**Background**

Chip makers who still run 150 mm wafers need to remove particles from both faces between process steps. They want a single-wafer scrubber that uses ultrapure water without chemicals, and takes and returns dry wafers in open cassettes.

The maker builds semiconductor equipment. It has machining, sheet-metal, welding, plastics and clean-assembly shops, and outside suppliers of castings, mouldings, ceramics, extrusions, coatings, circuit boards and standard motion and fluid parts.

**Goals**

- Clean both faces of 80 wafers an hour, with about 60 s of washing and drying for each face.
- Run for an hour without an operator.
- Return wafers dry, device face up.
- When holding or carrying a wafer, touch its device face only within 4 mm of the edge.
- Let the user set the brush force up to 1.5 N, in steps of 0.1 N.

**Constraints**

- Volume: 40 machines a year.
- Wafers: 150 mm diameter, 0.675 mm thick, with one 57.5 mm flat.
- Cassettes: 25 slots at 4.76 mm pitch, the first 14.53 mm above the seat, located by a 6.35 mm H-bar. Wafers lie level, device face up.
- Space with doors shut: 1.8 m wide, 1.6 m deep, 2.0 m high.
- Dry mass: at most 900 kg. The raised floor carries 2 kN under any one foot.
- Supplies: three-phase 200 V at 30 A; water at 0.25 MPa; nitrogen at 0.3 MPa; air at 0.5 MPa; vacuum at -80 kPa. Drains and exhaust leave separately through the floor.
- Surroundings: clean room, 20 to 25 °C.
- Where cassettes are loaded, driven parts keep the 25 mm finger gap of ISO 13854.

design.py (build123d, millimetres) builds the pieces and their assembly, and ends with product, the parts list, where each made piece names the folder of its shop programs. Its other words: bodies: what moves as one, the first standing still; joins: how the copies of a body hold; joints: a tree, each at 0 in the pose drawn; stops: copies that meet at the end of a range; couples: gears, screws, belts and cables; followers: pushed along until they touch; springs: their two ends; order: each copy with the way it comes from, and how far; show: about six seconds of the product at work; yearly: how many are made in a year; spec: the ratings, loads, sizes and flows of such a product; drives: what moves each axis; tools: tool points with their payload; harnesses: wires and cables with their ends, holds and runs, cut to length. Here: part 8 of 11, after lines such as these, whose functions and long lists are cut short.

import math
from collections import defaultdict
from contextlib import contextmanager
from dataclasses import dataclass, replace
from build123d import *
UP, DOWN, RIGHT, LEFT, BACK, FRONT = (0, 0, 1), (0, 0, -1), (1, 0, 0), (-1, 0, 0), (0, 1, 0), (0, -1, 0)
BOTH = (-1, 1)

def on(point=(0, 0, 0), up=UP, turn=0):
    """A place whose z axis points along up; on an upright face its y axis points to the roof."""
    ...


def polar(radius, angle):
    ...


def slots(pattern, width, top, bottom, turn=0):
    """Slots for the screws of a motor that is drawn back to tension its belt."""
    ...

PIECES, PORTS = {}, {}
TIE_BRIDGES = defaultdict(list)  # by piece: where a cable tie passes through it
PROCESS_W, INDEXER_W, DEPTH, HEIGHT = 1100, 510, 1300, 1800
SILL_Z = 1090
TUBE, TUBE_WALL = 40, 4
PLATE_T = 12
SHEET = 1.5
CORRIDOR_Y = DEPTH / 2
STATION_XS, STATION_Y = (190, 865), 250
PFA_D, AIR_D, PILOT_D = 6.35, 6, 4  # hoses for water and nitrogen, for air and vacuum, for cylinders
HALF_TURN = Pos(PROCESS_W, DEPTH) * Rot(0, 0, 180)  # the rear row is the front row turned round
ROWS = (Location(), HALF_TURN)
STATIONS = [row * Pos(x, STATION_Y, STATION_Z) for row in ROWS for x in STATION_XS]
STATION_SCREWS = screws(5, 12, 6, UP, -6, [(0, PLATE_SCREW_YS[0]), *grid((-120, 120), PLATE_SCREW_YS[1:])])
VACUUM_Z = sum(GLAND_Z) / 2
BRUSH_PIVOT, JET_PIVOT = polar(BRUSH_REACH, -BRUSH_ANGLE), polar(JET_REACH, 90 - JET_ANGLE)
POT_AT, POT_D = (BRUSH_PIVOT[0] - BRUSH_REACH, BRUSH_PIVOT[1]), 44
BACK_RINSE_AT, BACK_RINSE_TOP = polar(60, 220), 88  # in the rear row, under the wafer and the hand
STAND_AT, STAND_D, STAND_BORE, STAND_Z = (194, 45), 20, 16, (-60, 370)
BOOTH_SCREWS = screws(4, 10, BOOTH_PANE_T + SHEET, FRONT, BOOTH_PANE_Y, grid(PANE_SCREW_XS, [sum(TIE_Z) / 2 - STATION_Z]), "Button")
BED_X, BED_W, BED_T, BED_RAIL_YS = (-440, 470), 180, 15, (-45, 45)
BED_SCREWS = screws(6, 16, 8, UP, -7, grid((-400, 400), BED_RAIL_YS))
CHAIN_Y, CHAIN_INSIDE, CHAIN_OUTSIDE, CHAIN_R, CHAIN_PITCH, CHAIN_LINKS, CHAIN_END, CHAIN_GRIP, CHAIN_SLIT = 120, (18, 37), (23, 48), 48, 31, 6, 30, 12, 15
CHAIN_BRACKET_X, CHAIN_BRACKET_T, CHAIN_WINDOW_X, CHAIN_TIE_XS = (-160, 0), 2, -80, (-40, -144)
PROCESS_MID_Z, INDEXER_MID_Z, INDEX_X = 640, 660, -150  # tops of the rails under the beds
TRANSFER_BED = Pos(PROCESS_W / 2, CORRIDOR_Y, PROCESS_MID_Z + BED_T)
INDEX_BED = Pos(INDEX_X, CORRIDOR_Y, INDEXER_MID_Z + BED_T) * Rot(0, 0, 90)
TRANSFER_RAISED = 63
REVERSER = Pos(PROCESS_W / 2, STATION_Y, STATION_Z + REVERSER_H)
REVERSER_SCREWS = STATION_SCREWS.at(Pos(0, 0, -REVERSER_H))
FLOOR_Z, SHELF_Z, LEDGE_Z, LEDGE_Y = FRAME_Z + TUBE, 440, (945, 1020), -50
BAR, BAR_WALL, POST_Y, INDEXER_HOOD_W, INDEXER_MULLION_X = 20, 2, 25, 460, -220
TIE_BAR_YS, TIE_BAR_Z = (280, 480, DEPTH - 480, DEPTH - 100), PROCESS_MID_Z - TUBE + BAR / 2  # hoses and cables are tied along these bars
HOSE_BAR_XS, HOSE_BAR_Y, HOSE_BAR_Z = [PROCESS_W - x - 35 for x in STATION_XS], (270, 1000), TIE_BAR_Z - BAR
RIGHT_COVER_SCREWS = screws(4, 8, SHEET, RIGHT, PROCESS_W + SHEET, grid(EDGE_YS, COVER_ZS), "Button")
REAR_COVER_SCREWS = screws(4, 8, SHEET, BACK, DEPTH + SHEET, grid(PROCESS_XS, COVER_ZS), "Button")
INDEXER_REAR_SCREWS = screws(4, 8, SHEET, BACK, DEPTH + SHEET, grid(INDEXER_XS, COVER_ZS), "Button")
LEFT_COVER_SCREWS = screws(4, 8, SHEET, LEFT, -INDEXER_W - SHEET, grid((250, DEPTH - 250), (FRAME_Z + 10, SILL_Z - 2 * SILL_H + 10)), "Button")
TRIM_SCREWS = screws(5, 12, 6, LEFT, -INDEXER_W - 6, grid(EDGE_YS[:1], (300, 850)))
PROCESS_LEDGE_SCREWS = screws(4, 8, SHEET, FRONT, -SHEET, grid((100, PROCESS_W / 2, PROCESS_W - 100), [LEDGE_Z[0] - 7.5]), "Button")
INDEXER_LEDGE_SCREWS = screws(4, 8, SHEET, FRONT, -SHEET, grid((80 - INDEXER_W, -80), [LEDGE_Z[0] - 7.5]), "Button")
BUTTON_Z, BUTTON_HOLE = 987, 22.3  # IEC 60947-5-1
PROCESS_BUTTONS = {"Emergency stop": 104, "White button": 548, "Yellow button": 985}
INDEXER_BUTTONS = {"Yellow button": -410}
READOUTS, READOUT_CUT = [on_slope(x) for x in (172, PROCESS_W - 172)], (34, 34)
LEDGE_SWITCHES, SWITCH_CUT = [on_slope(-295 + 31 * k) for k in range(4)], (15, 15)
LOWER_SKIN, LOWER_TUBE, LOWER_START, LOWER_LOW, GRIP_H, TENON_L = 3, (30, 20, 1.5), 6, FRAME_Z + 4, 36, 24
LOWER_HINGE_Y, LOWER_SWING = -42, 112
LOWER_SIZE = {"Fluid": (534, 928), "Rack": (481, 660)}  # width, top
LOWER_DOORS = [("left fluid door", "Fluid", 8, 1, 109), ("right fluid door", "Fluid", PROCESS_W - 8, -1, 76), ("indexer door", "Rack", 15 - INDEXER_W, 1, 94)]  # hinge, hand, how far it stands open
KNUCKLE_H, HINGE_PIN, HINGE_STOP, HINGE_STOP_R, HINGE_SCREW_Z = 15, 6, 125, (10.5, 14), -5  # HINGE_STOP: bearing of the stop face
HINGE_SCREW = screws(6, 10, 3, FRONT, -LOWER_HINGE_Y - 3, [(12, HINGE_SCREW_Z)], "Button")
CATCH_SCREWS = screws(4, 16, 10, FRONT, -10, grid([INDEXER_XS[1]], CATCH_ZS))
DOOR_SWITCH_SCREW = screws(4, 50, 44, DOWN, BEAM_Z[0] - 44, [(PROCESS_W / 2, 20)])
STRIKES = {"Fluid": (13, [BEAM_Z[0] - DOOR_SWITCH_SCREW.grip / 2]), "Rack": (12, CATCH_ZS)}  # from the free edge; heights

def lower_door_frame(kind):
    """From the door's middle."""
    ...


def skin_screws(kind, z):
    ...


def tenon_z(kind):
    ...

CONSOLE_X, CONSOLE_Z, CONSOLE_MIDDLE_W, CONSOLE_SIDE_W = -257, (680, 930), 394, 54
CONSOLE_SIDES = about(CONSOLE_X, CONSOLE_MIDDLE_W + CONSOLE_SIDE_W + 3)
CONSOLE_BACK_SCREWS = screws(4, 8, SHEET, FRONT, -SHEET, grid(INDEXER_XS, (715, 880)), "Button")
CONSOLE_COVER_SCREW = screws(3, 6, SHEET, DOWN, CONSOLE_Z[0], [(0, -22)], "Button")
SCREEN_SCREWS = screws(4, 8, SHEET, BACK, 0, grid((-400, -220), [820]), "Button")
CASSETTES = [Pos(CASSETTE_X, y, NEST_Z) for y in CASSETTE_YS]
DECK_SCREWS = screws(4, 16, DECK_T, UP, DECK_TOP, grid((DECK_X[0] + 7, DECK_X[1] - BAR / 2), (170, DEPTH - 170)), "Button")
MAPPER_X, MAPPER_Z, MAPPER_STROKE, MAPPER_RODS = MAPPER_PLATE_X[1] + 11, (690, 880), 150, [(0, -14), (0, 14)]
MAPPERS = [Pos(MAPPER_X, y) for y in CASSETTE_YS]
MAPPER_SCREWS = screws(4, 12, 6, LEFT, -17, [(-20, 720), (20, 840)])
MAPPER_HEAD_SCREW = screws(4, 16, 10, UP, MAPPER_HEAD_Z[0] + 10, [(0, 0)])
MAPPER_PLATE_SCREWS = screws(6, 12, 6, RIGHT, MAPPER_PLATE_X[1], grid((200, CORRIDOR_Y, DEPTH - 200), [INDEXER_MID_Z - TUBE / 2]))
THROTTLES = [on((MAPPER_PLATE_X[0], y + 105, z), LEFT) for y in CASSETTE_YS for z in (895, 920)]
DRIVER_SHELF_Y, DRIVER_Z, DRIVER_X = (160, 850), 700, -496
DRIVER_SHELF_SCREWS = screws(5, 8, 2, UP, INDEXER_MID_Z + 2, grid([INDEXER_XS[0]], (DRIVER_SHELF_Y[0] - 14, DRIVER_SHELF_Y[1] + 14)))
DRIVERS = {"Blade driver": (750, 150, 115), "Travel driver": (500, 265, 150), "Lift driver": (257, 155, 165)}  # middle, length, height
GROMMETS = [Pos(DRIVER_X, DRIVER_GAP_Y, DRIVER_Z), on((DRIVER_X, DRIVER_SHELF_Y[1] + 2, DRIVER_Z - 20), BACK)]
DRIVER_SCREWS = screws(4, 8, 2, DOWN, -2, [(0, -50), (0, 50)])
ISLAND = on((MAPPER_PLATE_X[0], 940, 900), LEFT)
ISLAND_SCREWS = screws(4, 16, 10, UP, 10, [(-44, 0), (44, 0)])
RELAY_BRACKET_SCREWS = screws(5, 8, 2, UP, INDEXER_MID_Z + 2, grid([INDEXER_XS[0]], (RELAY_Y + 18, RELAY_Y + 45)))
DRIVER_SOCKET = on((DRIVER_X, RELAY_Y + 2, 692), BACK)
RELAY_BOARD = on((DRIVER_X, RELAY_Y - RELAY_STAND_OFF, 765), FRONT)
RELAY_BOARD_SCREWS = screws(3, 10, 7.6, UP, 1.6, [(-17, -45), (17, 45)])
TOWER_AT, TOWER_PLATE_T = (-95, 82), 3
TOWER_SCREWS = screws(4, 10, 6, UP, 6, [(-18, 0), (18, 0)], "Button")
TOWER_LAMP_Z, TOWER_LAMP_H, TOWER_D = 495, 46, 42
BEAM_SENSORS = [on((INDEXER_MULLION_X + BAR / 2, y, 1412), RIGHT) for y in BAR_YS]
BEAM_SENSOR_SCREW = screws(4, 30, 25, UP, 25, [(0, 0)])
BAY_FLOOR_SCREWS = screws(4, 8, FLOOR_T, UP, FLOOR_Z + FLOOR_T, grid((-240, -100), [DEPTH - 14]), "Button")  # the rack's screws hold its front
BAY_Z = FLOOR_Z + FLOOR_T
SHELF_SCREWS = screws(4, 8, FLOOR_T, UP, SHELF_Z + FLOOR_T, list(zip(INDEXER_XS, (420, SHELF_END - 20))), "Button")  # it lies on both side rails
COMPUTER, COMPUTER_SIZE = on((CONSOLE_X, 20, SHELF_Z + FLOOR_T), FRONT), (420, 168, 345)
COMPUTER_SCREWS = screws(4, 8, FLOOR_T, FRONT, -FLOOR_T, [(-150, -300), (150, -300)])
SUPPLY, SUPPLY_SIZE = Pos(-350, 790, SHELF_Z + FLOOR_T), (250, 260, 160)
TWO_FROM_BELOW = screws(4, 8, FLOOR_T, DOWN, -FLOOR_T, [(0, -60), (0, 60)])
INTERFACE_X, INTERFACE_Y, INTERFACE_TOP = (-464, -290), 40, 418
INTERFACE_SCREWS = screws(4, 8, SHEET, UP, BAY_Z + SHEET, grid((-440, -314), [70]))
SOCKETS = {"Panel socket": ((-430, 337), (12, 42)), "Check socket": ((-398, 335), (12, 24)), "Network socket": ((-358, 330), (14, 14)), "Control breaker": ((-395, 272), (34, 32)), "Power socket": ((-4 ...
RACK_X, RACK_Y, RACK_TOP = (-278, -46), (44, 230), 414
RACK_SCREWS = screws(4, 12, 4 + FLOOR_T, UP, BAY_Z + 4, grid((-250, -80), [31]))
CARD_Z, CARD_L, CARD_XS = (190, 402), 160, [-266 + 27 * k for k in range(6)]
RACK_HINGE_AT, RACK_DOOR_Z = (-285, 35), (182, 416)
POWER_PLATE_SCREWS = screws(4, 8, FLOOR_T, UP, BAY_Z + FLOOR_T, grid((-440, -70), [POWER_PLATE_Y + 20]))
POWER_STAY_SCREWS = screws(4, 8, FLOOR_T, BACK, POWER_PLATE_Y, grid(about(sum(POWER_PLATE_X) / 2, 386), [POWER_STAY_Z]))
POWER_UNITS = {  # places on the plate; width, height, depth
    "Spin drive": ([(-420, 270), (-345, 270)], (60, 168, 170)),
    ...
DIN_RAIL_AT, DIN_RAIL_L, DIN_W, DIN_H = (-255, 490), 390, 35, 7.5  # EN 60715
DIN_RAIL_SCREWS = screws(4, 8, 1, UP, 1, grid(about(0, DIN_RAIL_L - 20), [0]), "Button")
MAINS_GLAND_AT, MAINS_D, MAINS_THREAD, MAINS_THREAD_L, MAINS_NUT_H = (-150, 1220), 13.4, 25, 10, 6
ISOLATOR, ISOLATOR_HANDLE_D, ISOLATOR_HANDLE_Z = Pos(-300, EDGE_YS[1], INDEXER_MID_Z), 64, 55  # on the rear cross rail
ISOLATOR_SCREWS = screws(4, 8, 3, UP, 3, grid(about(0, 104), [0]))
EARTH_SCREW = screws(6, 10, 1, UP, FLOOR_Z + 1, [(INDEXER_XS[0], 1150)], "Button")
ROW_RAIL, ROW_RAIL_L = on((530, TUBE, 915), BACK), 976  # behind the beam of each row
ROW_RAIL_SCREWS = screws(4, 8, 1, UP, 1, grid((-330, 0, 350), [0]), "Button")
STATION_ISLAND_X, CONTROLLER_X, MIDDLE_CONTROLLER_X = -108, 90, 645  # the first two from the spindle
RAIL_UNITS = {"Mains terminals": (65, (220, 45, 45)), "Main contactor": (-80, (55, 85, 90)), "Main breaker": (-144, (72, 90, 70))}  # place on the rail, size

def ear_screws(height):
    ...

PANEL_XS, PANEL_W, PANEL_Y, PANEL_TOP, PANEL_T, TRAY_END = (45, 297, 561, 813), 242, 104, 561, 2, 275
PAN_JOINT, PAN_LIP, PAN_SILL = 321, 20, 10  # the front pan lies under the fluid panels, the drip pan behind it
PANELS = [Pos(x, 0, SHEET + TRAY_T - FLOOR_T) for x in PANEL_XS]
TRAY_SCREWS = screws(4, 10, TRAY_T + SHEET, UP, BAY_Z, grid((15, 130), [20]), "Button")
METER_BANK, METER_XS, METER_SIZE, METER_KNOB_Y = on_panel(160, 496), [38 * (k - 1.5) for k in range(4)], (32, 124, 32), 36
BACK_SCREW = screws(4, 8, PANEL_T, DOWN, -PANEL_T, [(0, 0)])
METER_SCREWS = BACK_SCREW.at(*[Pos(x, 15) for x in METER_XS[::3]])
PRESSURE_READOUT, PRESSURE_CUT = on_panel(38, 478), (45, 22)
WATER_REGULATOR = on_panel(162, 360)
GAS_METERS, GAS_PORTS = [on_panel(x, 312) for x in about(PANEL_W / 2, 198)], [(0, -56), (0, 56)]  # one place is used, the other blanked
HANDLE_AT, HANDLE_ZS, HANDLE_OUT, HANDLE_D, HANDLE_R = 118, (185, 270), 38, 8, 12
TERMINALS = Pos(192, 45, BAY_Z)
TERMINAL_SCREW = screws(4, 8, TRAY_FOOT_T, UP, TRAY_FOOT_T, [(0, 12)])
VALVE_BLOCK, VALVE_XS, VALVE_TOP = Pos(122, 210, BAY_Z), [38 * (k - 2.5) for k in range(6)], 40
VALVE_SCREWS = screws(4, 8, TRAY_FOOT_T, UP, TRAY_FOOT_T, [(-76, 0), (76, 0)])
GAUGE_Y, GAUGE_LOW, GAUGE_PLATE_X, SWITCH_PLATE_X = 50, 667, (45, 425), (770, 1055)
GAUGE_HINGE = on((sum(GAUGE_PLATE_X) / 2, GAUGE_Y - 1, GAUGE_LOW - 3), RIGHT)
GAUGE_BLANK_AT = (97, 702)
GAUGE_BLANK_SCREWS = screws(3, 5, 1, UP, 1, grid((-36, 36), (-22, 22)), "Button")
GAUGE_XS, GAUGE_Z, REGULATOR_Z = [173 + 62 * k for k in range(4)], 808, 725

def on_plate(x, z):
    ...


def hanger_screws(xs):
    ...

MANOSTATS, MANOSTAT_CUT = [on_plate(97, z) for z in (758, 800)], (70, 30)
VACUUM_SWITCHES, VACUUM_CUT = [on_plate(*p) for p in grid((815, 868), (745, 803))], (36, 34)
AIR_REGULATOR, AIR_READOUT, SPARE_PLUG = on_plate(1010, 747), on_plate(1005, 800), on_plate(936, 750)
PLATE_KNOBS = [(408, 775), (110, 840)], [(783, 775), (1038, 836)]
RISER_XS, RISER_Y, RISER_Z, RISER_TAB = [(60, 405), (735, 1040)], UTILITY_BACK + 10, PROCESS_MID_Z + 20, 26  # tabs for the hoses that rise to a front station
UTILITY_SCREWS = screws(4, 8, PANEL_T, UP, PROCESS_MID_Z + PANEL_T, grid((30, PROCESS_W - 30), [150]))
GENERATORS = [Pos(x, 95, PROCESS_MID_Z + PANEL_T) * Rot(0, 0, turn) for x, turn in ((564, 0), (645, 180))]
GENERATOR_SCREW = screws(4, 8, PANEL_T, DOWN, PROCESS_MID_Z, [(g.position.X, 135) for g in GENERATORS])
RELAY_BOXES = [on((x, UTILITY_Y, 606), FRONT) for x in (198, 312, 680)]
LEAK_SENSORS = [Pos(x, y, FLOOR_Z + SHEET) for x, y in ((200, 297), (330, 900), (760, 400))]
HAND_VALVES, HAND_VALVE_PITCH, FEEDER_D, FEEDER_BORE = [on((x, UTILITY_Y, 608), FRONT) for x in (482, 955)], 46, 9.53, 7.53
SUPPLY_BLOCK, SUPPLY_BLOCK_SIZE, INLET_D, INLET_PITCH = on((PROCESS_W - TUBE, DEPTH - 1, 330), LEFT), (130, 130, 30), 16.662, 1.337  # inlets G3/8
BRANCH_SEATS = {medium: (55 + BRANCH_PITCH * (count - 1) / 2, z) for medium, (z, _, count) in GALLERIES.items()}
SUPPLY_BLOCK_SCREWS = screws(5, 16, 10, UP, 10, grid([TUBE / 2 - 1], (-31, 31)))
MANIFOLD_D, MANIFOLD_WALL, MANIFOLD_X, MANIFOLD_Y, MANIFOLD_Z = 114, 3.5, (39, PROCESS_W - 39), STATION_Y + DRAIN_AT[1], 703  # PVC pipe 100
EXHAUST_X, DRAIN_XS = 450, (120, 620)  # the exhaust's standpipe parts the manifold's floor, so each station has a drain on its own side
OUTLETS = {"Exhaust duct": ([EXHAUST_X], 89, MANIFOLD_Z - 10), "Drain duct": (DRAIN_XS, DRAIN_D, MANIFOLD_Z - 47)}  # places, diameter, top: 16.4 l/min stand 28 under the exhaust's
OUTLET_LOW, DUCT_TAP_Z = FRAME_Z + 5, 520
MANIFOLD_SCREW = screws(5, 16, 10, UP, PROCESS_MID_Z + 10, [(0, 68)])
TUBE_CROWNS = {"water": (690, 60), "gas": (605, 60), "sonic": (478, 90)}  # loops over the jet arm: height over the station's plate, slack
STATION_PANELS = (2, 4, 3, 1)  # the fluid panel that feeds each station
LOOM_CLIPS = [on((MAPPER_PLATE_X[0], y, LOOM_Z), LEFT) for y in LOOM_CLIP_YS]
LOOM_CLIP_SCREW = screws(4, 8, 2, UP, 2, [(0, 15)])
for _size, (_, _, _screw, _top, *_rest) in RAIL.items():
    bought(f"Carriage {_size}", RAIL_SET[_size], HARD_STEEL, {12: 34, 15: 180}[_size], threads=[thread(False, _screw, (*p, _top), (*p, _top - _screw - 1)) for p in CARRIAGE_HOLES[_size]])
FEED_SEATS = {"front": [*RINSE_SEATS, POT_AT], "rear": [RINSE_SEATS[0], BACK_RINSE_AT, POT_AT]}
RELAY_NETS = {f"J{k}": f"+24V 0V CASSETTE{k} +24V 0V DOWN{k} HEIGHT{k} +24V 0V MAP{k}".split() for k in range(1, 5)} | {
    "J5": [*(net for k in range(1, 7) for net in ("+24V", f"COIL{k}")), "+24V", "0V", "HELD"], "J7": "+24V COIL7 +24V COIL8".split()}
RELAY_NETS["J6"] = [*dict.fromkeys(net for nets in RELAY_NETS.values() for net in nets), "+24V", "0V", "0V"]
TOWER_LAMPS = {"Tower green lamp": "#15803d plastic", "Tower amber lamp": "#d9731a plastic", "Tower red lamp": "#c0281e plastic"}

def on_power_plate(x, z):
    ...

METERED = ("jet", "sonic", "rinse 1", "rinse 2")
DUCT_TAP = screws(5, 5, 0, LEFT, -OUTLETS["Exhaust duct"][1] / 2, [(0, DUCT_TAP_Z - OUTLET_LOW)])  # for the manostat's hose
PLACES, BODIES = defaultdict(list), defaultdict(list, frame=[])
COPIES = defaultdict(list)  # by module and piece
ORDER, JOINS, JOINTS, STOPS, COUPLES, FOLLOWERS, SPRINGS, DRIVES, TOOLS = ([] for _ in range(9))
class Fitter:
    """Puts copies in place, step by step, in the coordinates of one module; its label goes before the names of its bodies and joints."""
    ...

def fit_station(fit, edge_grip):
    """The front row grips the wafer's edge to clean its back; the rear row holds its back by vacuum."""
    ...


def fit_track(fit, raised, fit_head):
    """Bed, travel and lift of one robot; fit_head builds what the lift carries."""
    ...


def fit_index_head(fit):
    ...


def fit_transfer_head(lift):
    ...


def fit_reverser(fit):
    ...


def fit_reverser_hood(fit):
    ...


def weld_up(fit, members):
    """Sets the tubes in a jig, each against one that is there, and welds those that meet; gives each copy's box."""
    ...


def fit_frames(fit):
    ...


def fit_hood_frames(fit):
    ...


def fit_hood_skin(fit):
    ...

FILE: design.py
def fit_buttons(fit, buttons):
    for name, x in buttons.items():
        place = on((x, LEDGE_Y, BUTTON_Z), FRONT)
        fit.unit([piece for piece in (name, f"{name} cap") if piece in PIECES], place, FRONT)
        fit.put("Button nut", place * Pos(0, 0, -SHEET - 5), BACK)


def fit_console(fit):
    with fit.group("console", FRONT):
        fit.put("Console back")
        fit.put("Screen", way=FRONT)
        fit.screw(SCREEN_SCREWS)
    fit.mount(CONSOLE_BACK_SCREWS)
    middle = fit.put("Console cover", Pos(CONSOLE_X, 0), FRONT)
    fit.put_all("Console side cover", [Pos(x, 0) for x in CONSOLE_SIDES], FRONT)
    fit.screw(CONSOLE_COVER_SCREW.at(*[Pos(x, 0) for x in (CONSOLE_X, *CONSOLE_SIDES)]))
    face = fit.put("Console face", way=FRONT, join=("glue", middle))
    on_face = on((0, LEDGE_Y - 1, 0), FRONT)
    keys, overlay = fit.unit(["Keypad keys", "Keypad"], on_face, FRONT)
    JOINS.extend([[keys, face, "glue"], [overlay, keys, "glue"]])
    fit.put("Key strip", on_face, FRONT, join=("glue", face))


def fit_lower_door(fit, word, kind, x, hand, open_by):
    width, top = LOWER_SIZE[kind]
    axis = Pos(x, LOWER_HINGE_Y)
    door = fit.moving(word).within(axis * Rot(0, 0, -hand * open_by))
    leaf = door.within(Pos(hand * (LOWER_START + width / 2), 0))
    hinges = [(Pos(0, 0, z) * Rot(0, 90 - 90 * hand, 0), way) for z, way in ((LOWER_LOW + 45, 1), (top - 55, -1))]  # the pins face each other
    with fit.group(f"{word} leaf", FRONT, 100):
        stiles = [copy for copy in weld_up(leaf, lower_door_frame(kind)) if "stile" in copy]
        for place, way in hinges:
            knuckle = door.put("Hinge knuckle", Pos(0, 0, way * KNUCKLE_H / 2 - 0.3 * (way < 0)) * place, (-hand, 0, 0), join=("weld", stiles[hand < 0]))
            bracket = fit.put("Left hinge bracket" if way == hand else "Right hinge bracket", axis * place, (0, 0, -way))
        leaf.put(f"{kind} door grip")
        skin = leaf.put("Fluid door pane" if kind == "Fluid" else "Rack door skin", way=(hand, 0, 0), travel=width)
        for z in (tenon_z(kind), LOWER_LOW + 15):
            leaf.mount(skin_screws(kind, z))
        inset, zs = STRIKES[kind]
        free_stile = max(stiles, key=lambda copy: (place_of(copy).position - axis.position).length)
        leaf.put_all("Strike plate", [on((hand * (width / 2 - inset), LOWER_SKIN + LOWER_TUBE[1], z), BACK) for z in zs], BACK, join=("glue", free_stile))
        if kind == "Rack":
            leaf.put("Disk pocket", on((-70, LOWER_SKIN, 470), BACK), BACK, join=("glue", skin))
    fit.mount(HINGE_SCREW.at(*[axis * place * Pos(0, 0, 0 if way == hand else -2 * HINGE_SCREW_Z) for place, way in hinges]))
    neighbour, *_, neighbour_open = LOWER_DOORS[0]
    after = {"after": {neighbour: -neighbour_open}} if kind == "Rack" else {}
    door.joint("hinge", fit, (0, 0, LOWER_LOW + 45), (0, 0, -hand), (-open_by, LOWER_SWING - open_by), **after)
    STOPS.append({"joint": door.body, "at": LOWER_SWING - open_by, "between": [knuckle, bracket]})


def fit_lower_skin(fit):
    with fit.group("process ledge", FRONT):
        sheet = fit.put("Process ledge")
        fit.put("Ledge end", Pos(PROCESS_W, 0), RIGHT, join=("weld", sheet))
        fit_buttons(fit, PROCESS_BUTTONS)
        fit.put_all("Ledge readout", READOUTS, tuple(READOUTS[0].z_axis.direction), join=("snap", sheet))
    fit.mount(PROCESS_LEDGE_SCREWS)
    with fit.group("indexer ledge", FRONT):
        sheet = fit.put("Indexer ledge")
        fit_buttons(fit, INDEXER_BUTTONS)
        for name, places in (("White switch", LEDGE_SWITCHES[:2]), ("Red switch", LEDGE_SWITCHES[2:])):
            fit.put_all(name, places, tuple(places[0].z_axis.direction), join=("snap", sheet))
    fit.mount(INDEXER_LEDGE_SCREWS)
    fit_console(fit)
    for door in LOWER_DOORS:
        fit_lower_door(fit, *door)
    fit.put_all("Door catch", CATCH_SCREWS.seats, FRONT)
    fit.mount(CATCH_SCREWS)
    for piece, pattern, way in (("Corner trim", TRIM_SCREWS, LEFT), ("Left cover", LEFT_COVER_SCREWS, LEFT), ("Right cover", RIGHT_COVER_SCREWS, RIGHT),
                                ("Rear cover", REAR_COVER_SCREWS, BACK), ("Indexer rear cover", INDEXER_REAR_SCREWS, BACK)):
        fit.put(piece, way=way)
        fit.mount(pattern)


def fit_control_bay(fit):
    fit.step([fit.copy("Computer shelf")], path=[[0, 28, 0], [0, 0, 5], [INDEXER_W + PROCESS_W, 0, 0]])  # through the empty process frame
    fit.mount(SHELF_SCREWS)
    fit.put("Power supply", SUPPLY, LEFT, 400)
    fit.screw(TWO_FROM_BELOW.at(SUPPLY))
    with fit.group("bay floor", path=[(0, 0, 6), (0, 1400, 0)]):
        fit.put("Bay floor")
        fit.put("Power plate")
        fit.screw(POWER_PLATE_SCREWS)
        for name, (points, size) in POWER_UNITS.items():
            places = [on_power_plate(*p) for p in points]
            fit.put_all(name, places, BACK)
            fit.screw(ear_screws(size[1]).at(*places))
        plate = fit.within(on_power_plate(*DIN_RAIL_AT))
        rail = plate.put("Top-hat rail")
        plate.screw(DIN_RAIL_SCREWS)
        for name, (x, _) in RAIL_UNITS.items():
            plate.put(name, Pos(x, 0), join=("snap", rail))
        door = fit.moving("card door")
        with fit.group("interface"):
            panel = fit.put("Interface panel")
            leaf, flap = fit.step([fit.copy("Card hinge leaf"), door.copy("Card hinge flap")], FRONT)
            JOINS.append([leaf, panel, "weld"])  # spot welds
            door.put("Card door", way=FRONT, join=("weld", flap))
            for name, ((x, z), _) in SOCKETS.items():
                fit.put(name, on((x, INTERFACE_Y, z), FRONT), FRONT, join=("snap", panel))
        fit.screw(INTERFACE_SCREWS)
        with fit.group("rack", BACK):
            rack = fit.put("Card rack")
            for name, xs in (("Processor card", CARD_XS[:1]), ("Safety card", CARD_XS[1:2]), ("Interface card", CARD_XS[2:])):
                fit.put_all(name, [on((x - 0.8, RACK_Y[0], CARD_Z[0]), RIGHT) for x in xs], FRONT, CARD_L + 10, ("press", rack))
    door.joint("hinge", fit, (*RACK_HINGE_AT, RACK_DOOR_Z[0]), DOWN, (0, 110))
    fit.mount(BAY_FLOOR_SCREWS, singly=True)
    fit.mount(RACK_SCREWS)
    fit.screw(POWER_STAY_SCREWS)
    fit.put("Mains gland", Pos(*MAINS_GLAND_AT, BAY_Z))
    fit.put("Gland nut", Pos(*MAINS_GLAND_AT, FLOOR_Z - MAINS_NUT_H), DOWN)
    fit.put("Main isolator", ISOLATOR, BACK, 100)
    fit.mount(ISOLATOR_SCREWS.at(ISOLATOR))
    fit.mount(EARTH_SCREW)
    fit.unit(["Computer", "Computer window"], COMPUTER, FRONT, 400)
    fit.screw(COMPUTER_SCREWS.at(COMPUTER))


def fit_mappers(fit):
    with fit.group("mappers", UP, 500):
        fit.put("Mapper plate")
        for k, place in enumerate(MAPPERS, 1):
            mast = fit.moving(f"mapper {k}").within(place)
            mast.driven(fit.step([fit.copy("Mapper cylinder", place), mast.copy("Mapper rods")], RIGHT), 120, 200, 100)
            fit.screw(MAPPER_SCREWS.at(place))
            mast.put("Mapping sensor")
            mast.screw(MAPPER_HEAD_SCREW)
            mast.joint("slide", fit, (0, 0, MAPPER_Z[1]), UP, (0, MAPPER_STROKE))
        fit.put_all("Throttle", THROTTLES, LEFT)
        fit.put("Valve island", ISLAND, LEFT)
        fit.screw(ISLAND_SCREWS.at(ISLAND))
        fit.put_all("Loom clip", LOOM_CLIPS, LEFT)
        fit.screw(LOOM_CLIP_SCREW.at(*LOOM_CLIPS))
    fit.mount(MAPPER_PLATE_SCREWS)
    with fit.group("drivers", LEFT):
        shelf = fit.put("Driver shelf")
        for place in GROMMETS:
            fit.put("Grommet", place, tuple(place.z_axis.direction), 15, ("snap", shelf))
        for name, (y, *_) in DRIVERS.items():
            fit.put(name, Pos(DRIVER_X, y, DRIVER_Z))
            fit.screw(DRIVER_SCREWS.at(Pos(DRIVER_X, y, DRIVER_Z)))
    fit.mount(DRIVER_SHELF_SCREWS)
    with fit.group("relay", LEFT):
        bracket = fit.put("Relay bracket")
        fit.put("Driver socket", DRIVER_SOCKET, BACK, join=("snap", bracket))
        fit.put_all("Board spacer", [seat * Pos(0, 0, -RELAY_BOARD_SCREWS.grip) for seat in RELAY_BOARD_SCREWS.at(RELAY_BOARD).seats], FRONT)
        fit.put("Relay board", RELAY_BOARD, FRONT)
        fit.screw(RELAY_BOARD_SCREWS.at(RELAY_BOARD))
    fit.mount(RELAY_BRACKET_SCREWS)


def fit_deck(fit):
    with fit.group("deck", path=[(0, 0, 45), (-300, 0, 0)]):
        fit.put("Cassette deck")
        fit.put_all("Cassette sensor", CASSETTES, DOWN)
    fit.mount(DECK_SCREWS)
    foot = Pos(*TOWER_AT, SILL_Z + TOWER_PLATE_T)
    fit.step([fit.copy("Tower pole", foot), *[fit.copy(name, foot * Pos(0, 0, TOWER_LAMP_Z + k * TOWER_LAMP_H)) for k, name in enumerate(TOWER_LAMPS)]], UP, 750)
    fit.screw(TOWER_SCREWS.at(foot))
    fit.put_all("Beam sensor", BEAM_SENSORS, RIGHT, 20)
    fit.mount(BEAM_SENSOR_SCREW.at(*BEAM_SENSORS))


def fit_drains(fit):
    rails = [rail for rail in COPIES["", "Process side rail"] if place_of(rail).position.Z < FLOOR_Z]
    pan = fit.put("Drip pan", way=RIGHT, travel=1200, join=("rests", *rails))
    for label, turn in zip(("front", "rear"), ROWS):
        row = Fitter(label, turn * Pos(0, MANIFOLD_Y))
        ends = [Pos(x + 9 * s, 0) * Rot(0, 0, 90 + 90 * s) for x, s in zip(MANIFOLD_X, BOTH)]
        with row.group("manifold", path=[(0, 0, 60), (0, -40, 0), (0, 0, 1000)]):
            pipe = row.put("Manifold", Pos(0, 0, MANIFOLD_Z))
            for name, (xs, *_) in OUTLETS.items():
                row.put_all(name, [Pos(x, 0, OUTLET_LOW) for x in xs], DOWN, join=("weld", pipe))
            for place, way in zip(ends, (LEFT, RIGHT)):
                row.put("Manifold end", place, way, join=("weld", pipe))
        row.mount(MANIFOLD_SCREW.at(*ends))
        row.put("Hose fitting", Pos(EXHAUST_X, 0, OUTLET_LOW) * DUCT_TAP.seats[0], LEFT)
    front_pan = fit.put("Front pan", way=FRONT, travel=350)
    for place in LEAK_SENSORS:
        fit.put("Leak sensor", place, join=("glue", front_pan if place.position.Y < PAN_JOINT else pan))
    fit.put("Supply block", SUPPLY_BLOCK, LEFT)
    fit.mount(SUPPLY_BLOCK_SCREWS.at(SUPPLY_BLOCK), sunk=20)
    for medium, seat in BRANCH_SEATS.items():
        fit.put(f"{medium.title()} branch", SUPPLY_BLOCK * Pos(*seat, SUPPLY_BLOCK_SIZE[2]), LEFT)


def fit_row_controls(row, stations, middle):
    """Each station has a valve island and a controller behind the beam; the controller between them drives the reverser or the transfer robot."""
    rail = row.put("Row rail", ROW_RAIL, BACK)
    row.mount(ROW_RAIL_SCREWS.at(ROW_RAIL))
    units = [(f"station {k}", piece, x + offset) for k, x in zip(stations, STATION_XS) for piece, offset in (("Station island", STATION_ISLAND_X), ("Axis controller", CONTROLLER_X))]
    for module, piece, x in [*units, (middle, "Axis controller", MIDDLE_CONTROLLER_X)]:
        Fitter(module, row.datum).put(piece, Pos(x - ROW_RAIL.position.X, 0) * ROW_RAIL, BACK, join=("snap", rail))


def fit_with_nut(fit, pieces, place):
    copies = fit.unit(pieces, place, FRONT)
    fit.put("Button nut", place * Pos(0, 0, -PANEL_T - 5), BACK)
    return copies


def fit_fluid_panel(fit, gas_side):
    with fit.group("fluid panel", path=[(0, 0, PAN_SILL - 1), (0, -400, 0)]):
        tray = fit.put("Fluid tray")
        panel = fit.put("Fluid panel", join=("weld", tray))  # spot welds
        fit.put("Panel handle", Pos(HANDLE_AT, PANEL_Y), FRONT, join=("weld", panel))
        fit.unit(["Water meters", "Water meter tubes"], METER_BANK, FRONT)
        fit.screw(METER_SCREWS.at(METER_BANK))
        fit.put("Gas meter", GAS_METERS[gas_side], FRONT)
        fit.screw(BACK_SCREW.at(GAS_METERS[gas_side]))
        spare = GAS_METERS[1 - gas_side]
        fit.put("Meter blank", spare, FRONT)
        fit.put_all("Blank latch", [spare * Pos(*p, 1) for p in GAS_PORTS], FRONT, join=("snap", panel))
        fit.put("Pressure readout", PRESSURE_READOUT, FRONT, join=("snap", panel))
        fit_with_nut(fit, ["Water regulator"], WATER_REGULATOR)
        JOINS.append([*fit.unit(["Panel terminals", "Panel terminal cover"], TERMINALS, FRONT, 100), "press"])
        fit.screw(TERMINAL_SCREW.at(TERMINALS))
        fit.put("Water valves", VALVE_BLOCK)
        fit.screw(VALVE_SCREWS.at(VALVE_BLOCK), sunk=VALVE_TOP)
    fit.mount(TRAY_SCREWS, sunk=PAN_LIP)


def fit_regulators(fit, name, places):
    fit.put_all(name, places, BACK)
    fit.put_all("Regulator nut", places, FRONT)


def fit_gauge_plate(fit):
    """It folds down to show its tubes."""
    flap = fit.moving("gauge plate")
    with fit.group("gauges", FRONT):
        frame = fit.put("Gauge frame")
        plate = flap.put("Gauge plate", way=FRONT)
        hinge = fit.step([fit.copy("Gauge hinge leaf", GAUGE_HINGE), flap.copy("Gauge hinge flap", GAUGE_HINGE)], FRONT)
        JOINS.extend([[hinge[0], frame, "weld"], [hinge[1], plate, "weld"]])  # spot welds
        for x in GAUGE_XS:
            JOINS.append([*fit_with_nut(flap, ["Gauge case", "Gauge dial"], on_plate(x, GAUGE_Z)), "crimp"])
        fit_regulators(flap, "Gas regulator", [on_plate(x, REGULATOR_Z) for x in GAUGE_XS])
        for name, places in (("Manostat", MANOSTATS), ("Plate knob", [on_plate(*p) for p in PLATE_KNOBS[0]])):
            flap.put_all(name, places, FRONT, join=("snap", plate))
        flap.put("Gauge blank", on_plate(*GAUGE_BLANK_AT), FRONT)
        flap.screw(GAUGE_BLANK_SCREWS.at(on_plate(*GAUGE_BLANK_AT)))
    fit.mount(hanger_screws(GAUGE_PLATE_X))
    flap.joint("hinge", fit, tuple(GAUGE_HINGE.position), RIGHT, (0, 90), holds_by=hinge)


def fit_fluid_cabinet(fit):
    fit.put("Door switch", DOOR_SWITCH_SCREW.seats[0], FRONT)
    fit.mount(DOOR_SWITCH_SCREW)
    with fit.group("utilities", path=[(0, 0, 10), (0, 25, 0), (0, 0, 600)]):
        fit.put("Utility shelf")
        fit.put_all("Ultrasonic generator", GENERATORS)
        fit.screw(GENERATOR_SCREW)
        for place in RELAY_BOXES:
            fit.put("Leak amplifier", place, FRONT)
        fit.put_all("Hand valve", HAND_VALVES, FRONT)
        fit.screw(BACK_SCREW.at(*RELAY_BOXES, *HAND_VALVES))
    fit.mount(UTILITY_SCREWS)
    fit_gauge_plate(fit)
    with fit.group("switches", FRONT):
        plate = fit.put("Switch plate")
        fit_regulators(fit, "Air regulator", [AIR_REGULATOR])
        for name, places in (("Vacuum switch", VACUUM_SWITCHES), ("Air readout", [AIR_READOUT]), ("Spare plug", [SPARE_PLUG]), ("Plate knob", [on_plate(*p) for p in PLATE_KNOBS[1]])):
            fit.put_all(name, places, FRONT, join=("snap", plate))
    fit.mount(hanger_screws(SWITCH_PLATE_X))
    for k, place in enumerate(PANELS, 1):
        fit_fluid_panel(Fitter(f"place {k}", place), k % 2)


def fit_machine():
    cabinet, reverser = Fitter(), Fitter("reverser", REVERSER)
    stations = [Fitter(f"station {k}", place) for k, place in enumerate(STATIONS, 1)]
    fit_frames(cabinet)
    fit_control_bay(cabinet)
    fit_drains(cabinet)
    fit_fluid_cabinet(cabinet)
    fit_row_controls(Fitter("front"), (1, 2), "reverser")
    fit_row_controls(Fitter("rear", HALF_TURN), (3, 4), "transfer")
    fit_mappers(cabinet)
    for robot, raised, head in ((Fitter("index", INDEX_BED), 0, fit_index_head), (Fitter("transfer", TRANSFER_BED), TRANSFER_RAISED, fit_transfer_head)):
        fit_track(robot, raised, head)
        robot.mount(BED_SCREWS)
    for k, station in enumerate(stations, 1):
        fit_station(station, edge_grip=k <= 2)
        station.mount(STATION_SCREWS)
    fit_reverser(reverser)
    reverser.mount(REVERSER_SCREWS)
    fit_hood_frames(cabinet)
    for station in stations:
        station.put("Booth pane", way=FRONT, travel=20)
        station.mount(BOOTH_SCREWS)
    fit_reverser_hood(reverser)
    fit_deck(cabinet)
    fit_hood_skin(cabinet)
    fit_lower_skin(cabinet)


# ======================================== Hoses and cables ========================================

CORE_COLOURS = ("white", "brown", "green", "yellow", "grey", "pink", "blue", "red", "black", "violet")  # DIN 47100
MAINS_COLOURS = ("brown", "black", "grey")
PLUG_LENGTHS = {"M12": 40, "M17": 52, "D-sub": 34, "Micro-Fit": 8, "Mini-Fit": 11, "pluggable": 10, "JST": 3, "ferrule": 5, "ring": 12}


@dataclass(frozen=True)
class Cable:
    """A kind of cable or hose, the nets on its cores, and what the first four cores carry; the others carry signals."""

    kind: str
    d: float
    nets: str = ""
    amps: float = 0.1

    @property
    def bend(self):
        return self.d * (8 if "screened" in self.kind or "coax" in self.kind else 5.5)

    def colour(self, k, net):
        return "green-yellow" if net == "PE" else MAINS_COLOURS[k] if "600 V" in self.kind else CORE_COLOURS[k % len(CORE_COLOURS)]


def numbered(net, count):
    return " ".join(f"{net}{k + 1}" for k in range(count))


PFA_HOSE, FEEDER_HOSE = Cable("white PFA hose 6.35x4.35", PFA_D), Cable("white PFA hose 9.53x7.53", FEEDER_D)
AIR_HOSE, PILOT_HOSE, COAX = Cable("white PU hose 6x4", AIR_D), Cable("white PU hose 4x2.5", PILOT_D), Cable("grey FEP coax", 4, amps=0.8)
SENSOR_CABLE = Cable("4x0.14 cable", 3.9, "+24V 0V S1 S2")
MOVING_SENSOR_CABLE, SWITCH_CABLE = Cable("3x0.14 robot cable", 3.5, "+24V 0V S1"), Cable("3x0.14 cable", 3.5, "+24V 0V S1")
COIL_CABLE = Cable("2x0.14 cable", 3.3, "+24V COIL", 0.3)
GUARD_CABLE = Cable("4x0.14 cable", 3.9, "STOP1 STOP1R STOP2 STOP2R", 0.3)
BEAM_CABLE = Cable("4x0.14 cable", 3.9, "+24V 0V OSSD1 OSSD2")
BRUSH_CABLE = Cable("4x0.14 robot cable", 3.9, "A+ A- B+ B-", 0.7)
STEPPER_CABLE = Cable("8x0.14 screened robot cable", 5.4, "A+ A- B+ B- +5V 0V DATA+ DATA-", 1.1)  # twisted pairs; the encoder's two lie inside the screen
LIFT_CABLE = Cable("10x0.14 screened robot cable", 5.9, STEPPER_CABLE.nets + " BRAKE+ BRAKE-", 1.4)
VALVE_CABLE = Cable("8x0.14 cable", 4.9, "+24V 0V " + numbered("V", 6), 0.2)
FLOW_CABLE = Cable("6x0.14 cable", 4.5, "+24V 0V " + numbered("FLOW", 4))
PANEL_CABLE = Cable("14x0.14 cable", 6.1, f"{VALVE_CABLE.nets} {numbered('FLOW', 4)} S1 S2", 0.2)
BUS_CABLE = Cable("8x0.14 screened cable", 5.4, "DATA+ DATA- ENABLE 0V " + GUARD_CABLE.nets)
ENCODER_CABLE = Cable("6x0.14 screened cable", 5, "+5V 0V DATA+ DATA- BAT+ BAT-")
SERVO_CABLE = Cable("4x0.75 screened cable 600 V", 6.9, "U V W PE", 2.8)
DC_CABLE, THIN_DC_CABLE = Cable("2x1.5 cable", 6.9, "+24V 0V", 9), Cable("grey 2x0.75 cable", 5.4, "+24V 0V", 3.5)
MAINS_CABLE, PHASE_CABLE = Cable("4x6 cable 600 V", MAINS_D, "L1 L2 L3 PE", 18), Cable("3x6 cable 600 V", 11.9, "L1 L2 L3", 18)
DRIVE_MAINS, UNIT_MAINS = Cable("4x1.5 cable 600 V", 7.8, "L1 L2 L3 PE", 5), Cable("3x0.75 cable 600 V", 5.7, "L1 L2 PE", 4)
CONTROL_MAINS = Cable("3x1 cable 600 V", 6, "L1 L2 PE", 4.4)
EARTH_CABLE, CONTROL_EARTH = Cable("1x6 cable", 5, "PE", 0), Cable("1x1.5 cable", 3, "PE", 0)
TRUNK_CABLE, RACK_CABLE = Cable("30x0.14 screened cable", 8.8, "+24V 0V " + numbered("IO", 28)), Cable("25x0.14 screened cable", 8.2, "+24V 0V " + numbered("D", 23))
SCREEN_CABLE = Cable("8x0.14 screened cable", 5.4, "+24V 0V RED GREEN BLUE HSYNC VSYNC GND", 0.5)
KEYPAD_CABLE, STRIP_CABLE = Cable("10x0.14 cable", 5.4, f"{numbered('ROW', 5)} {numbered('COL', 5)}"), Cable("8x0.14 cable", 4.9, "COM " + numbered("KEY", 7))
IN_CHAIN, CHAIN_RUN = "in the chain", 2 * CHAIN_LINKS * CHAIN_PITCH + math.pi * CHAIN_R + CHAIN_END - 4 - CHAIN_TIE_XS[0]
DRESSED = "bent by hand along the points"
HARNESSES = []


@dataclass(eq=False)
class Stop:
    """An end or a hold of a harness. A tied bundle lies beside the point, toward the side."""

    name: str
    at: Vector
    way: Vector
    words: dict
    cable_start: Vector = None  # of an end
    side: Vector = None
    pins: int = 0
    nets: list = None  # of a board's socket, pin by pin
    squares: float = 0  # of the diameters in its thickest run

    @property
    def is_end(self):
        return self.cable_start is not None

    @property
    def place(self):
        if self.is_end:
            return self.cable_start
        return self.at + self.side * (0.6 * math.sqrt(self.squares) + 0.2) if self.side else self.at


def listed(vector):
    return [round(c, 3) + 0 for c in vector]


def place_of(copy):
    piece, _, number = copy.rpartition("-")
    return PLACES[piece][int(number) - 1]

class Wirer(Fitter):
    """Finds the ends and the holds of one module."""

    def end(self, piece, port="cable", k=0):
        copy, socket = COPIES[self.label, piece][k], PORTS[piece][port]
        mouth = place_of(copy) * socket.foot * Pos(0, 0, socket.proud)
        words = {"on": copy, "by": socket.by, "at": listed(mouth.position), "out": listed(mouth.z_axis.direction), "row": listed(mouth.x_axis.direction)}
        if piece == "Relay board":
            words = {"board": copy, "ref": port, "keyed": "labelled", "fitted_in_place": True}
        elif socket.pitch:
            words["pitch"] = socket.pitch
        elif socket.by not in ("fitting", "lead", "ferrule"):
            words |= {"keyed": "labelled", "fitted_in_place": True}
        behind_plug = mouth * Pos(0, 0, PLUG_LENGTHS.get(socket.by.split()[0], 0))
        return Stop(f"{copy} {port}", mouth.position, mouth.z_axis.direction, words, behind_plug.position, nets=RELAY_NETS.get(port))

    def grip(self, piece, at, along, k=0):
        """A piece that closes round the bundle."""
        return Stop("grip", Vector(self.point(at)), Vector(self.way(along)), {"by": COPIES[self.label, piece][k]})

    def tie(self, piece, at, side, along):
        """A cable tie round the bar on whose face the point lies."""
        at, along = Vector(self.point(at)), Vector(self.way(along))
        copy = min(COPIES[self.label, piece], key=lambda copy: (at - place_of(copy).position).cross(place_of(copy).z_axis.direction).length)
        return Stop("tie", at, along, {"tie": copy}, side=Vector(self.way(side)))

    def pad(self, piece, at, side, along):
        """A self-adhesive tie base, where no tie can pass round the piece."""
        tie = self.tie(piece, at, side, along)
        return replace(tie, name="pad", words={"by": "glue", "on": tie.words["tie"]})

    def breakout(self, at, along):
        """Where lines join a bundle, clear of its ties."""
        return Stop("breakout", Vector(self.point(at)), Vector(self.way(along)), {})

    def bridge(self, piece, at, side, along):
        """A cable tie through two slots, which the piece gets for it."""
        tie = self.tie(piece, at, side, along)
        slots = place_of(tie.words["tie"]).inverse() * Location(Plane(tie.at, tie.way, tie.side))
        if all((slots.position - other.position).length > 1 for other in TIE_BRIDGES[piece]):
            TIE_BRIDGES[piece].append(slots)
        return tie


class Harness:
    """Cables and hoses that are laid together, before the lower doors and the covers go on."""

    def __init__(self, name):
        self.name, self.runs, self.cables = name, {}, []
        HARNESSES.append(self)

    def lay(self, cable, *way):
        """The way leads from end to end over holds and points; a number is slack for the run that it stands in."""
        marks = [k for k, item in enumerate(way) if isinstance(item, Stop)]
        for a, b in zip(marks, marks[1:]):
            _, cables = self.runs.setdefault(frozenset((way[a], way[b])), (way[a : b + 1], []))
            cables.append(cable)
            for stop in (way[a], way[b]):
                stop.squares = max(stop.squares, sum(other.d**2 for other in cables))
        first, last, nets = way[0], way[-1], cable.nets.split()
        if first.nets:
            nets = first.nets[first.pins : first.pins + len(nets)]
        cores = [[net, str(first.pins + k + 1), str(last.pins + k + 1), cable.colour(k, net), (cable.amps if k < 4 else 0.1) * (net != "PE")] for k, net in enumerate(nets)]
        first.pins, last.pins = first.pins + len(nets), last.pins + len(nets)
        self.cables.append({"kind": cable.kind, "d": cable.d, "from": first.name, "to": last.name, **({"cores": cores} if cores else {})})
        return self

    def entry(self):
        stops = list(dict.fromkeys(stop for way, _ in self.runs.values() for stop in (way[0], way[-1])))
        names = {stop: stop.name if stop.is_end else f"{stop.name} {k}" for k, stop in enumerate(stops)}
        runs = []
        for (start, *between, end), cables in self.runs.values():
            if between == [IN_CHAIN]:
                runs.append({"via": [names[start], round(CHAIN_RUN), names[end]], "chain": True})
                continue
            points = [Vector(*item) for item in between if isinstance(item, (tuple, list))]
            slack = sum(item for item in between if isinstance(item, (int, float)))
            via = [names[start], round(free_length(start, points, end, max(cable.bend for cable in cables)) + slack), *map(listed, points), names[end]]
            tied = len(cables) > 3 and (start.side or end.side or "Loom clip" in start.words.get("by", "")) and via[1] > 150
            runs.append({"via": via} | ({"cover": "ties"} if tied else {}) | ({"dressed": True} if DRESSED in between else {}))
        return {"name": self.name, "after": "Console face-1", "ends": {names[stop]: stop.words for stop in stops if stop.is_end},
                "holds": {names[stop]: {**stop.words, "at": listed(stop.place), "along": listed(stop.way)} for stop in stops if not stop.is_end}, "runs": runs, "cables": self.cables}


def free_length(start, points, end, radius):
    """The straight legs between the points, and what the bends add to them."""
    path = [start.place, *points, end.place]
    legs = [b - a for a, b in zip(path, path[1:])]
    turns = [a.get_angle(b) / 2 for a, b in zip(legs, legs[1:])] * 2
    for stop, leg in ((start, legs[0]), (end, -legs[-1])):
        angle = stop.way.get_angle(leg)
        turns.append(angle if stop.is_end else min(angle, 180 - angle))
    return sum(leg.length for leg in legs) + sum(radius * (turn - math.sin(turn)) for turn in map(math.radians, turns)) + 2


CABINET = Wirer()
STATION_WIRERS = [Wirer(f"station {k}", place) for k, place in enumerate(STATIONS, 1)]
PANEL_WIRERS = [Wirer(f"place {k}", place) for k, place in enumerate(PANELS, 1)]


def single(name, cable, *way):
    Harness(name[0].upper() + name[1:]).lay(cable, *way)


def along_tie_bar(k, side, xs, low=0):
    return [CABINET.tie("Process tie bar", Vector(x, TIE_BAR_YS[k], TIE_BAR_Z - low) + Vector(side) * BAR / 2, side, RIGHT) for x in xs]


def along_hose_bar(k, side, ys, low=0):
    return [CABINET.tie("Process hose bar", Vector(HOSE_BAR_XS[k], y, HOSE_BAR_Z - low) + Vector(side) * BAR / 2, side, BACK) for y in ys]


def under_index_bed(k, y, along):
    return CABINET.pad("Indexer bed rail", (INDEX_X + BED_RAIL_YS[k], y, INDEXER_MID_Z - TUBE), DOWN, along)


def down_mullion(x, y, side):
    return [CABINET.pad("Hood mullion", (x, y, z), side, UP) for z in (1500, 1335, 1170)]


def on_riser(x):
    return CABINET.bridge("Utility shelf", (x, RISER_Y, RISER_Z), BACK, UP)


def under_utility_shelf(x, y):
    return CABINET.pad("Utility shelf", (x, y, PROCESS_MID_Z), DOWN, RIGHT)


def on_bay_floor(x, y, bearing):
    return CABINET.bridge("Bay floor", (x, y, BAY_Z), UP, (*polar(1, bearing), 0))


def wire_station(fit, edge_grip):
    """Under the plate: the island feeds the cylinders, and the controller reads their switches and drives the five steppers."""
    at = fit.point

    def under_plate(x, y, bearing):
        return fit.pad("Station plate" if edge_grip else "Rear station plate", (x, y, -PLATE_T), DOWN, (*polar(1, bearing), 0))

    cylinders = [("cup", "Cup cylinder body", [at((-72, -108, -66))], []),
                 ("shutter", "Shutter cylinder body", [at((-130, -105, -62)), under_plate(-120, -5, 80), at((-78, 90, -45)), at((-62, 135, -60))],
                  [at((60, 130, -45)), under_plate(74, 30, 90), at((62, -70, -70))]),
                 ("release", "Release cylinder body", [at((-120, -95, -58)), under_plate(-100, -15, 65), at((-70, 42, -35))], [at((52, 40, -30)), under_plate(60, -5, 90), at((54, -80, -88))])]
    for n, (valve, piece, hose_way, lead_way) in enumerate(cylinders[: 2 + edge_grip], 2):
        pair = Harness(fit.name(f"{valve} hoses").capitalize()) if len(hose_way) > 1 else None
        for way in ("out", "in"):
            (pair or Harness(fit.name(f"{valve} {way} hose").capitalize())).lay(PILOT_HOSE, fit.end("Station island", f"{valve} {way}"), *hose_way, fit.end(piece, way))
        single(fit.name(f"{valve} switches"), SENSOR_CABLE, fit.end(piece, "switches"), *lead_way, fit.end("Axis controller", f"input {n}"))
    if not edge_grip:
        single(fit.name("chuck hose"), PILOT_HOSE, fit.end("Station island", "chuck out"), at((-90, -122, -50)), under_plate(-76, -75, 90), at((-80, -20, VACUUM_Z)), fit.end("Hose fitting", "hose"))
    single(fit.name("valve cable"), VALVE_CABLE, fit.end("Axis controller", "valves"), fit.end("Station island", "coils"))
    motors = [("jet lift", STEPPER_CABLE, "Jet lift motor case", 0, [(140, -50, -165), (132, -115, -185)]),
              ("jet swing", STEPPER_CABLE, "Gear motor case", 1, [(158, 20, -200), (140, -90, -215)]),
              ("brush swing", STEPPER_CABLE, "Gear motor case", 0, [(120, -155, -188)]),
              ("brush spin", BRUSH_CABLE, "Brush motor case", 0, [(*BRUSH_PIVOT, z) for z in (90, 0, -60, -135)] + [(118, -145, -208)])]
    for n, (axis, cable, piece, k, way) in enumerate(motors, 1):
        single(fit.name(f"{axis} cable"), cable, fit.end(piece, k=k), *map(at, way), fit.end("Axis controller", f"motor {n}"))
    single(fit.name("brush lift cable"), STEPPER_CABLE, fit.end("Brush lift case"), under_plate(40, -109, 0), at((-8, -116, -34)), at((-18, -144, -92)), fit.end("Axis controller", "motor 5"))


def wire_panel(fit, gas_side):
    """Regulator, valves, meters; the terminals gather the panel's signals."""
    at, valves = fit.point, VALVE_BLOCK.position
    single(fit.name("water hose"), PFA_HOSE, fit.end("Water regulator", "out"), at((174, 215, 310)), fit.end("Water valves", "water"))
    for use, x in zip(METERED, VALVE_XS[2:]):
        single(fit.name(f"{use} hose"), PFA_HOSE, fit.end("Water valves", use), at((valves.X + x, 182, 400)), fit.end("Water meters", f"{use} in"))
    single(fit.name("gas hose"), PFA_HOSE, fit.end("Water valves", "gas"), *[at((90, 172, 258)), at((180, 165, 258))] * gas_side, fit.end("Gas meter", "in"))
    single(fit.name("pressure hose"), Cable("white PFA hose 4x2", PILOT_D), fit.end("Water valves", "pressure"), at((28, 210, 440)), fit.end("Pressure readout", "hose"))
    for name, cable, way, end in (("pressure", SENSOR_CABLE, [(160, 150, 195), (52, 180, 450)], fit.end("Pressure readout")),
                                  ("flow", FLOW_CABLE, [(179, 148, 205), (160, 148, 450)], fit.end("Water meters", "switches")),
                                  ("valves", VALVE_CABLE, [(207, 150, 200), (216, 195, 285)], fit.end("Water valves", "pilots"))):
        single(fit.name(f"{name} cable"), cable, fit.end("Panel terminals", name), *map(at, way), end)


def feed_station(k, fit):
    """From the fluid panel and the generator. The lines of a front station rise at two tabs of the utility shelf; those of a rear station are tied under a hose bar."""
    panel, at, rear, left = PANEL_WIRERS[STATION_PANELS[k] - 1], fit.point, k > 1, k in (0, 3)
    arm_lines = Harness(f"Station {k + 1} feed")
    plate_lines = arm_lines if rear else Harness(f"Station {k + 1} riser")
    if rear:
        ties = {arm_lines: [CABINET.breakout((HOSE_BAR_XS[k - 2], 320, HOSE_BAR_Z - 28), BACK), *along_hose_bar(k - 2, DOWN, (400, CORRIDOR_Y, 970))]}
    else:
        ties = {lines: [on_riser(x)] for lines, x in zip((plate_lines, arm_lines), RISER_XS[k])}
    foot, top = (fit.grip("Tube stand", (*STAND_AT, z - 5 * s), UP) for z, s in zip(STAND_Z, BOTH))

    def lay(lines, cable, start, way_out, way_up, *way_in):
        """Only the lines of a rear station take the way up from the bar."""
        holds = [*ties[lines], at(way_up)] if rear else [(ties[lines][0].at.X, RISER_Y + 15, RISER_Z - 85), *ties[lines]]
        lines.lay(cable, start, *way_out, *holds, *way_in)

    def behind(start):
        return [(start.at.X, 200, 548)] if rear else [(start.at.X, 185, max(start.at.Z - 20, 390))]

    stand = (at((186, 30, -190)), foot, top) if rear else (6, fit.breakout((190, 36, -170), UP), foot, top)
    loops = {"water": (panel.end("Water meters", "jet out"), fit.end("Jet connector", "water"), (0, -70)), "gas": (panel.end("Gas meter", "out"), fit.end("Jet connector", "gas"), (-5, -70)),
             "sonic": (panel.end("Water meters", "sonic out"), fit.end("Ultrasonic nozzle", "water"), (-20, -40))}
    for name, (start, end, (x, y)) in loops.items():
        crown, slack = TUBE_CROWNS[name]
        end.words["after"] = end.words["on"]  # flared and tightened on the bench
        lay(arm_lines, PFA_HOSE, start, behind(start), (130, 25, -350), *stand, at((STAND_AT[0] + x, STAND_AT[1] + y, crown)), slack, end)
    plug, (crown, slack) = CABINET.end("Ultrasonic generator", "rear" if rear else "front", int(not left)), TUBE_CROWNS["sonic"]
    to_bar = [(plug.at.X + 110 * plug.way.X, 240, 600), *ties[arm_lines], at((130, 25, -350))] if rear else []
    arm_lines.lay(COAX, plug, tuple(plug.at + plug.way * 40 + Vector(0, 55, -10)), *to_bar, *stand, at((STAND_AT[0] - 26, STAND_AT[1] - 40, crown - 12)), slack, fit.end("Ultrasonic nozzle"))
    for n, (x, y) in enumerate(FEED_SEATS["rear" if rear else "front"][:2]):
        start = panel.end("Water meters", f"rinse {n + 1} out")
        way_up, last = ((-25, -15, -375), (x, y + 6, -220)) if (x, y) == BACK_RINSE_AT else ((-110, y / 4 + 20, -370), (x - 6, max(-45, min(y, 50)), -200))
        lay(plate_lines, PFA_HOSE, start, behind(start), way_up, at(last), -6 * rear, fit.end("Feed connector", "water", n))
    for lines, cable, start, way_out, way_up, last, end in (
            (plate_lines, PFA_HOSE, panel.end("Water valves", "pot"), [], (-30, -70, -380), (POT_AT[0] - 10, -135, -220), fit.end("Feed connector", "water", 2)),
            (plate_lines, AIR_HOSE, panel.end("Water valves", "air"), [], (-50, -80, -380), (-90, -135, -200), fit.end("Station island", "air")),
            (arm_lines, PANEL_CABLE, panel.end("Panel terminals", "station"), [panel.point((218, 150, 205))], (70, -70, -380), (110, -130, -215), fit.end("Axis controller", "panel"))):
        lay(lines, cable, start, [*way_out, (start.at.X, 235, 490 if rear else 400)], way_up, at(last), end)
    switch, port = CABINET.end("Vacuum switch", "hose", k), fit.end("Station island", "gauge")
    if rear:
        lay(plate_lines, PILOT_HOSE, switch, [(switch.at.X, 140, switch.at.Z - 50), (HOSE_BAR_XS[k - 2], 250, 585)], (-100, -80, -370), at((-120, -150, -220)), port)
    elif left:
        across_row = [(switch.at.X - 15, 200, 690), (760, 200, 628), *[under_utility_shelf(x, 142) for x in (610, 400, 190)], (90, 178, 615)]
        plate_lines.lay(PILOT_HOSE, switch, *across_row, *ties[plate_lines], (68, 140, 800), port)
    else:
        single(fit.name("gauge hose"), PILOT_HOSE, switch, (790, 110, 800), (750, 95, 815), port)
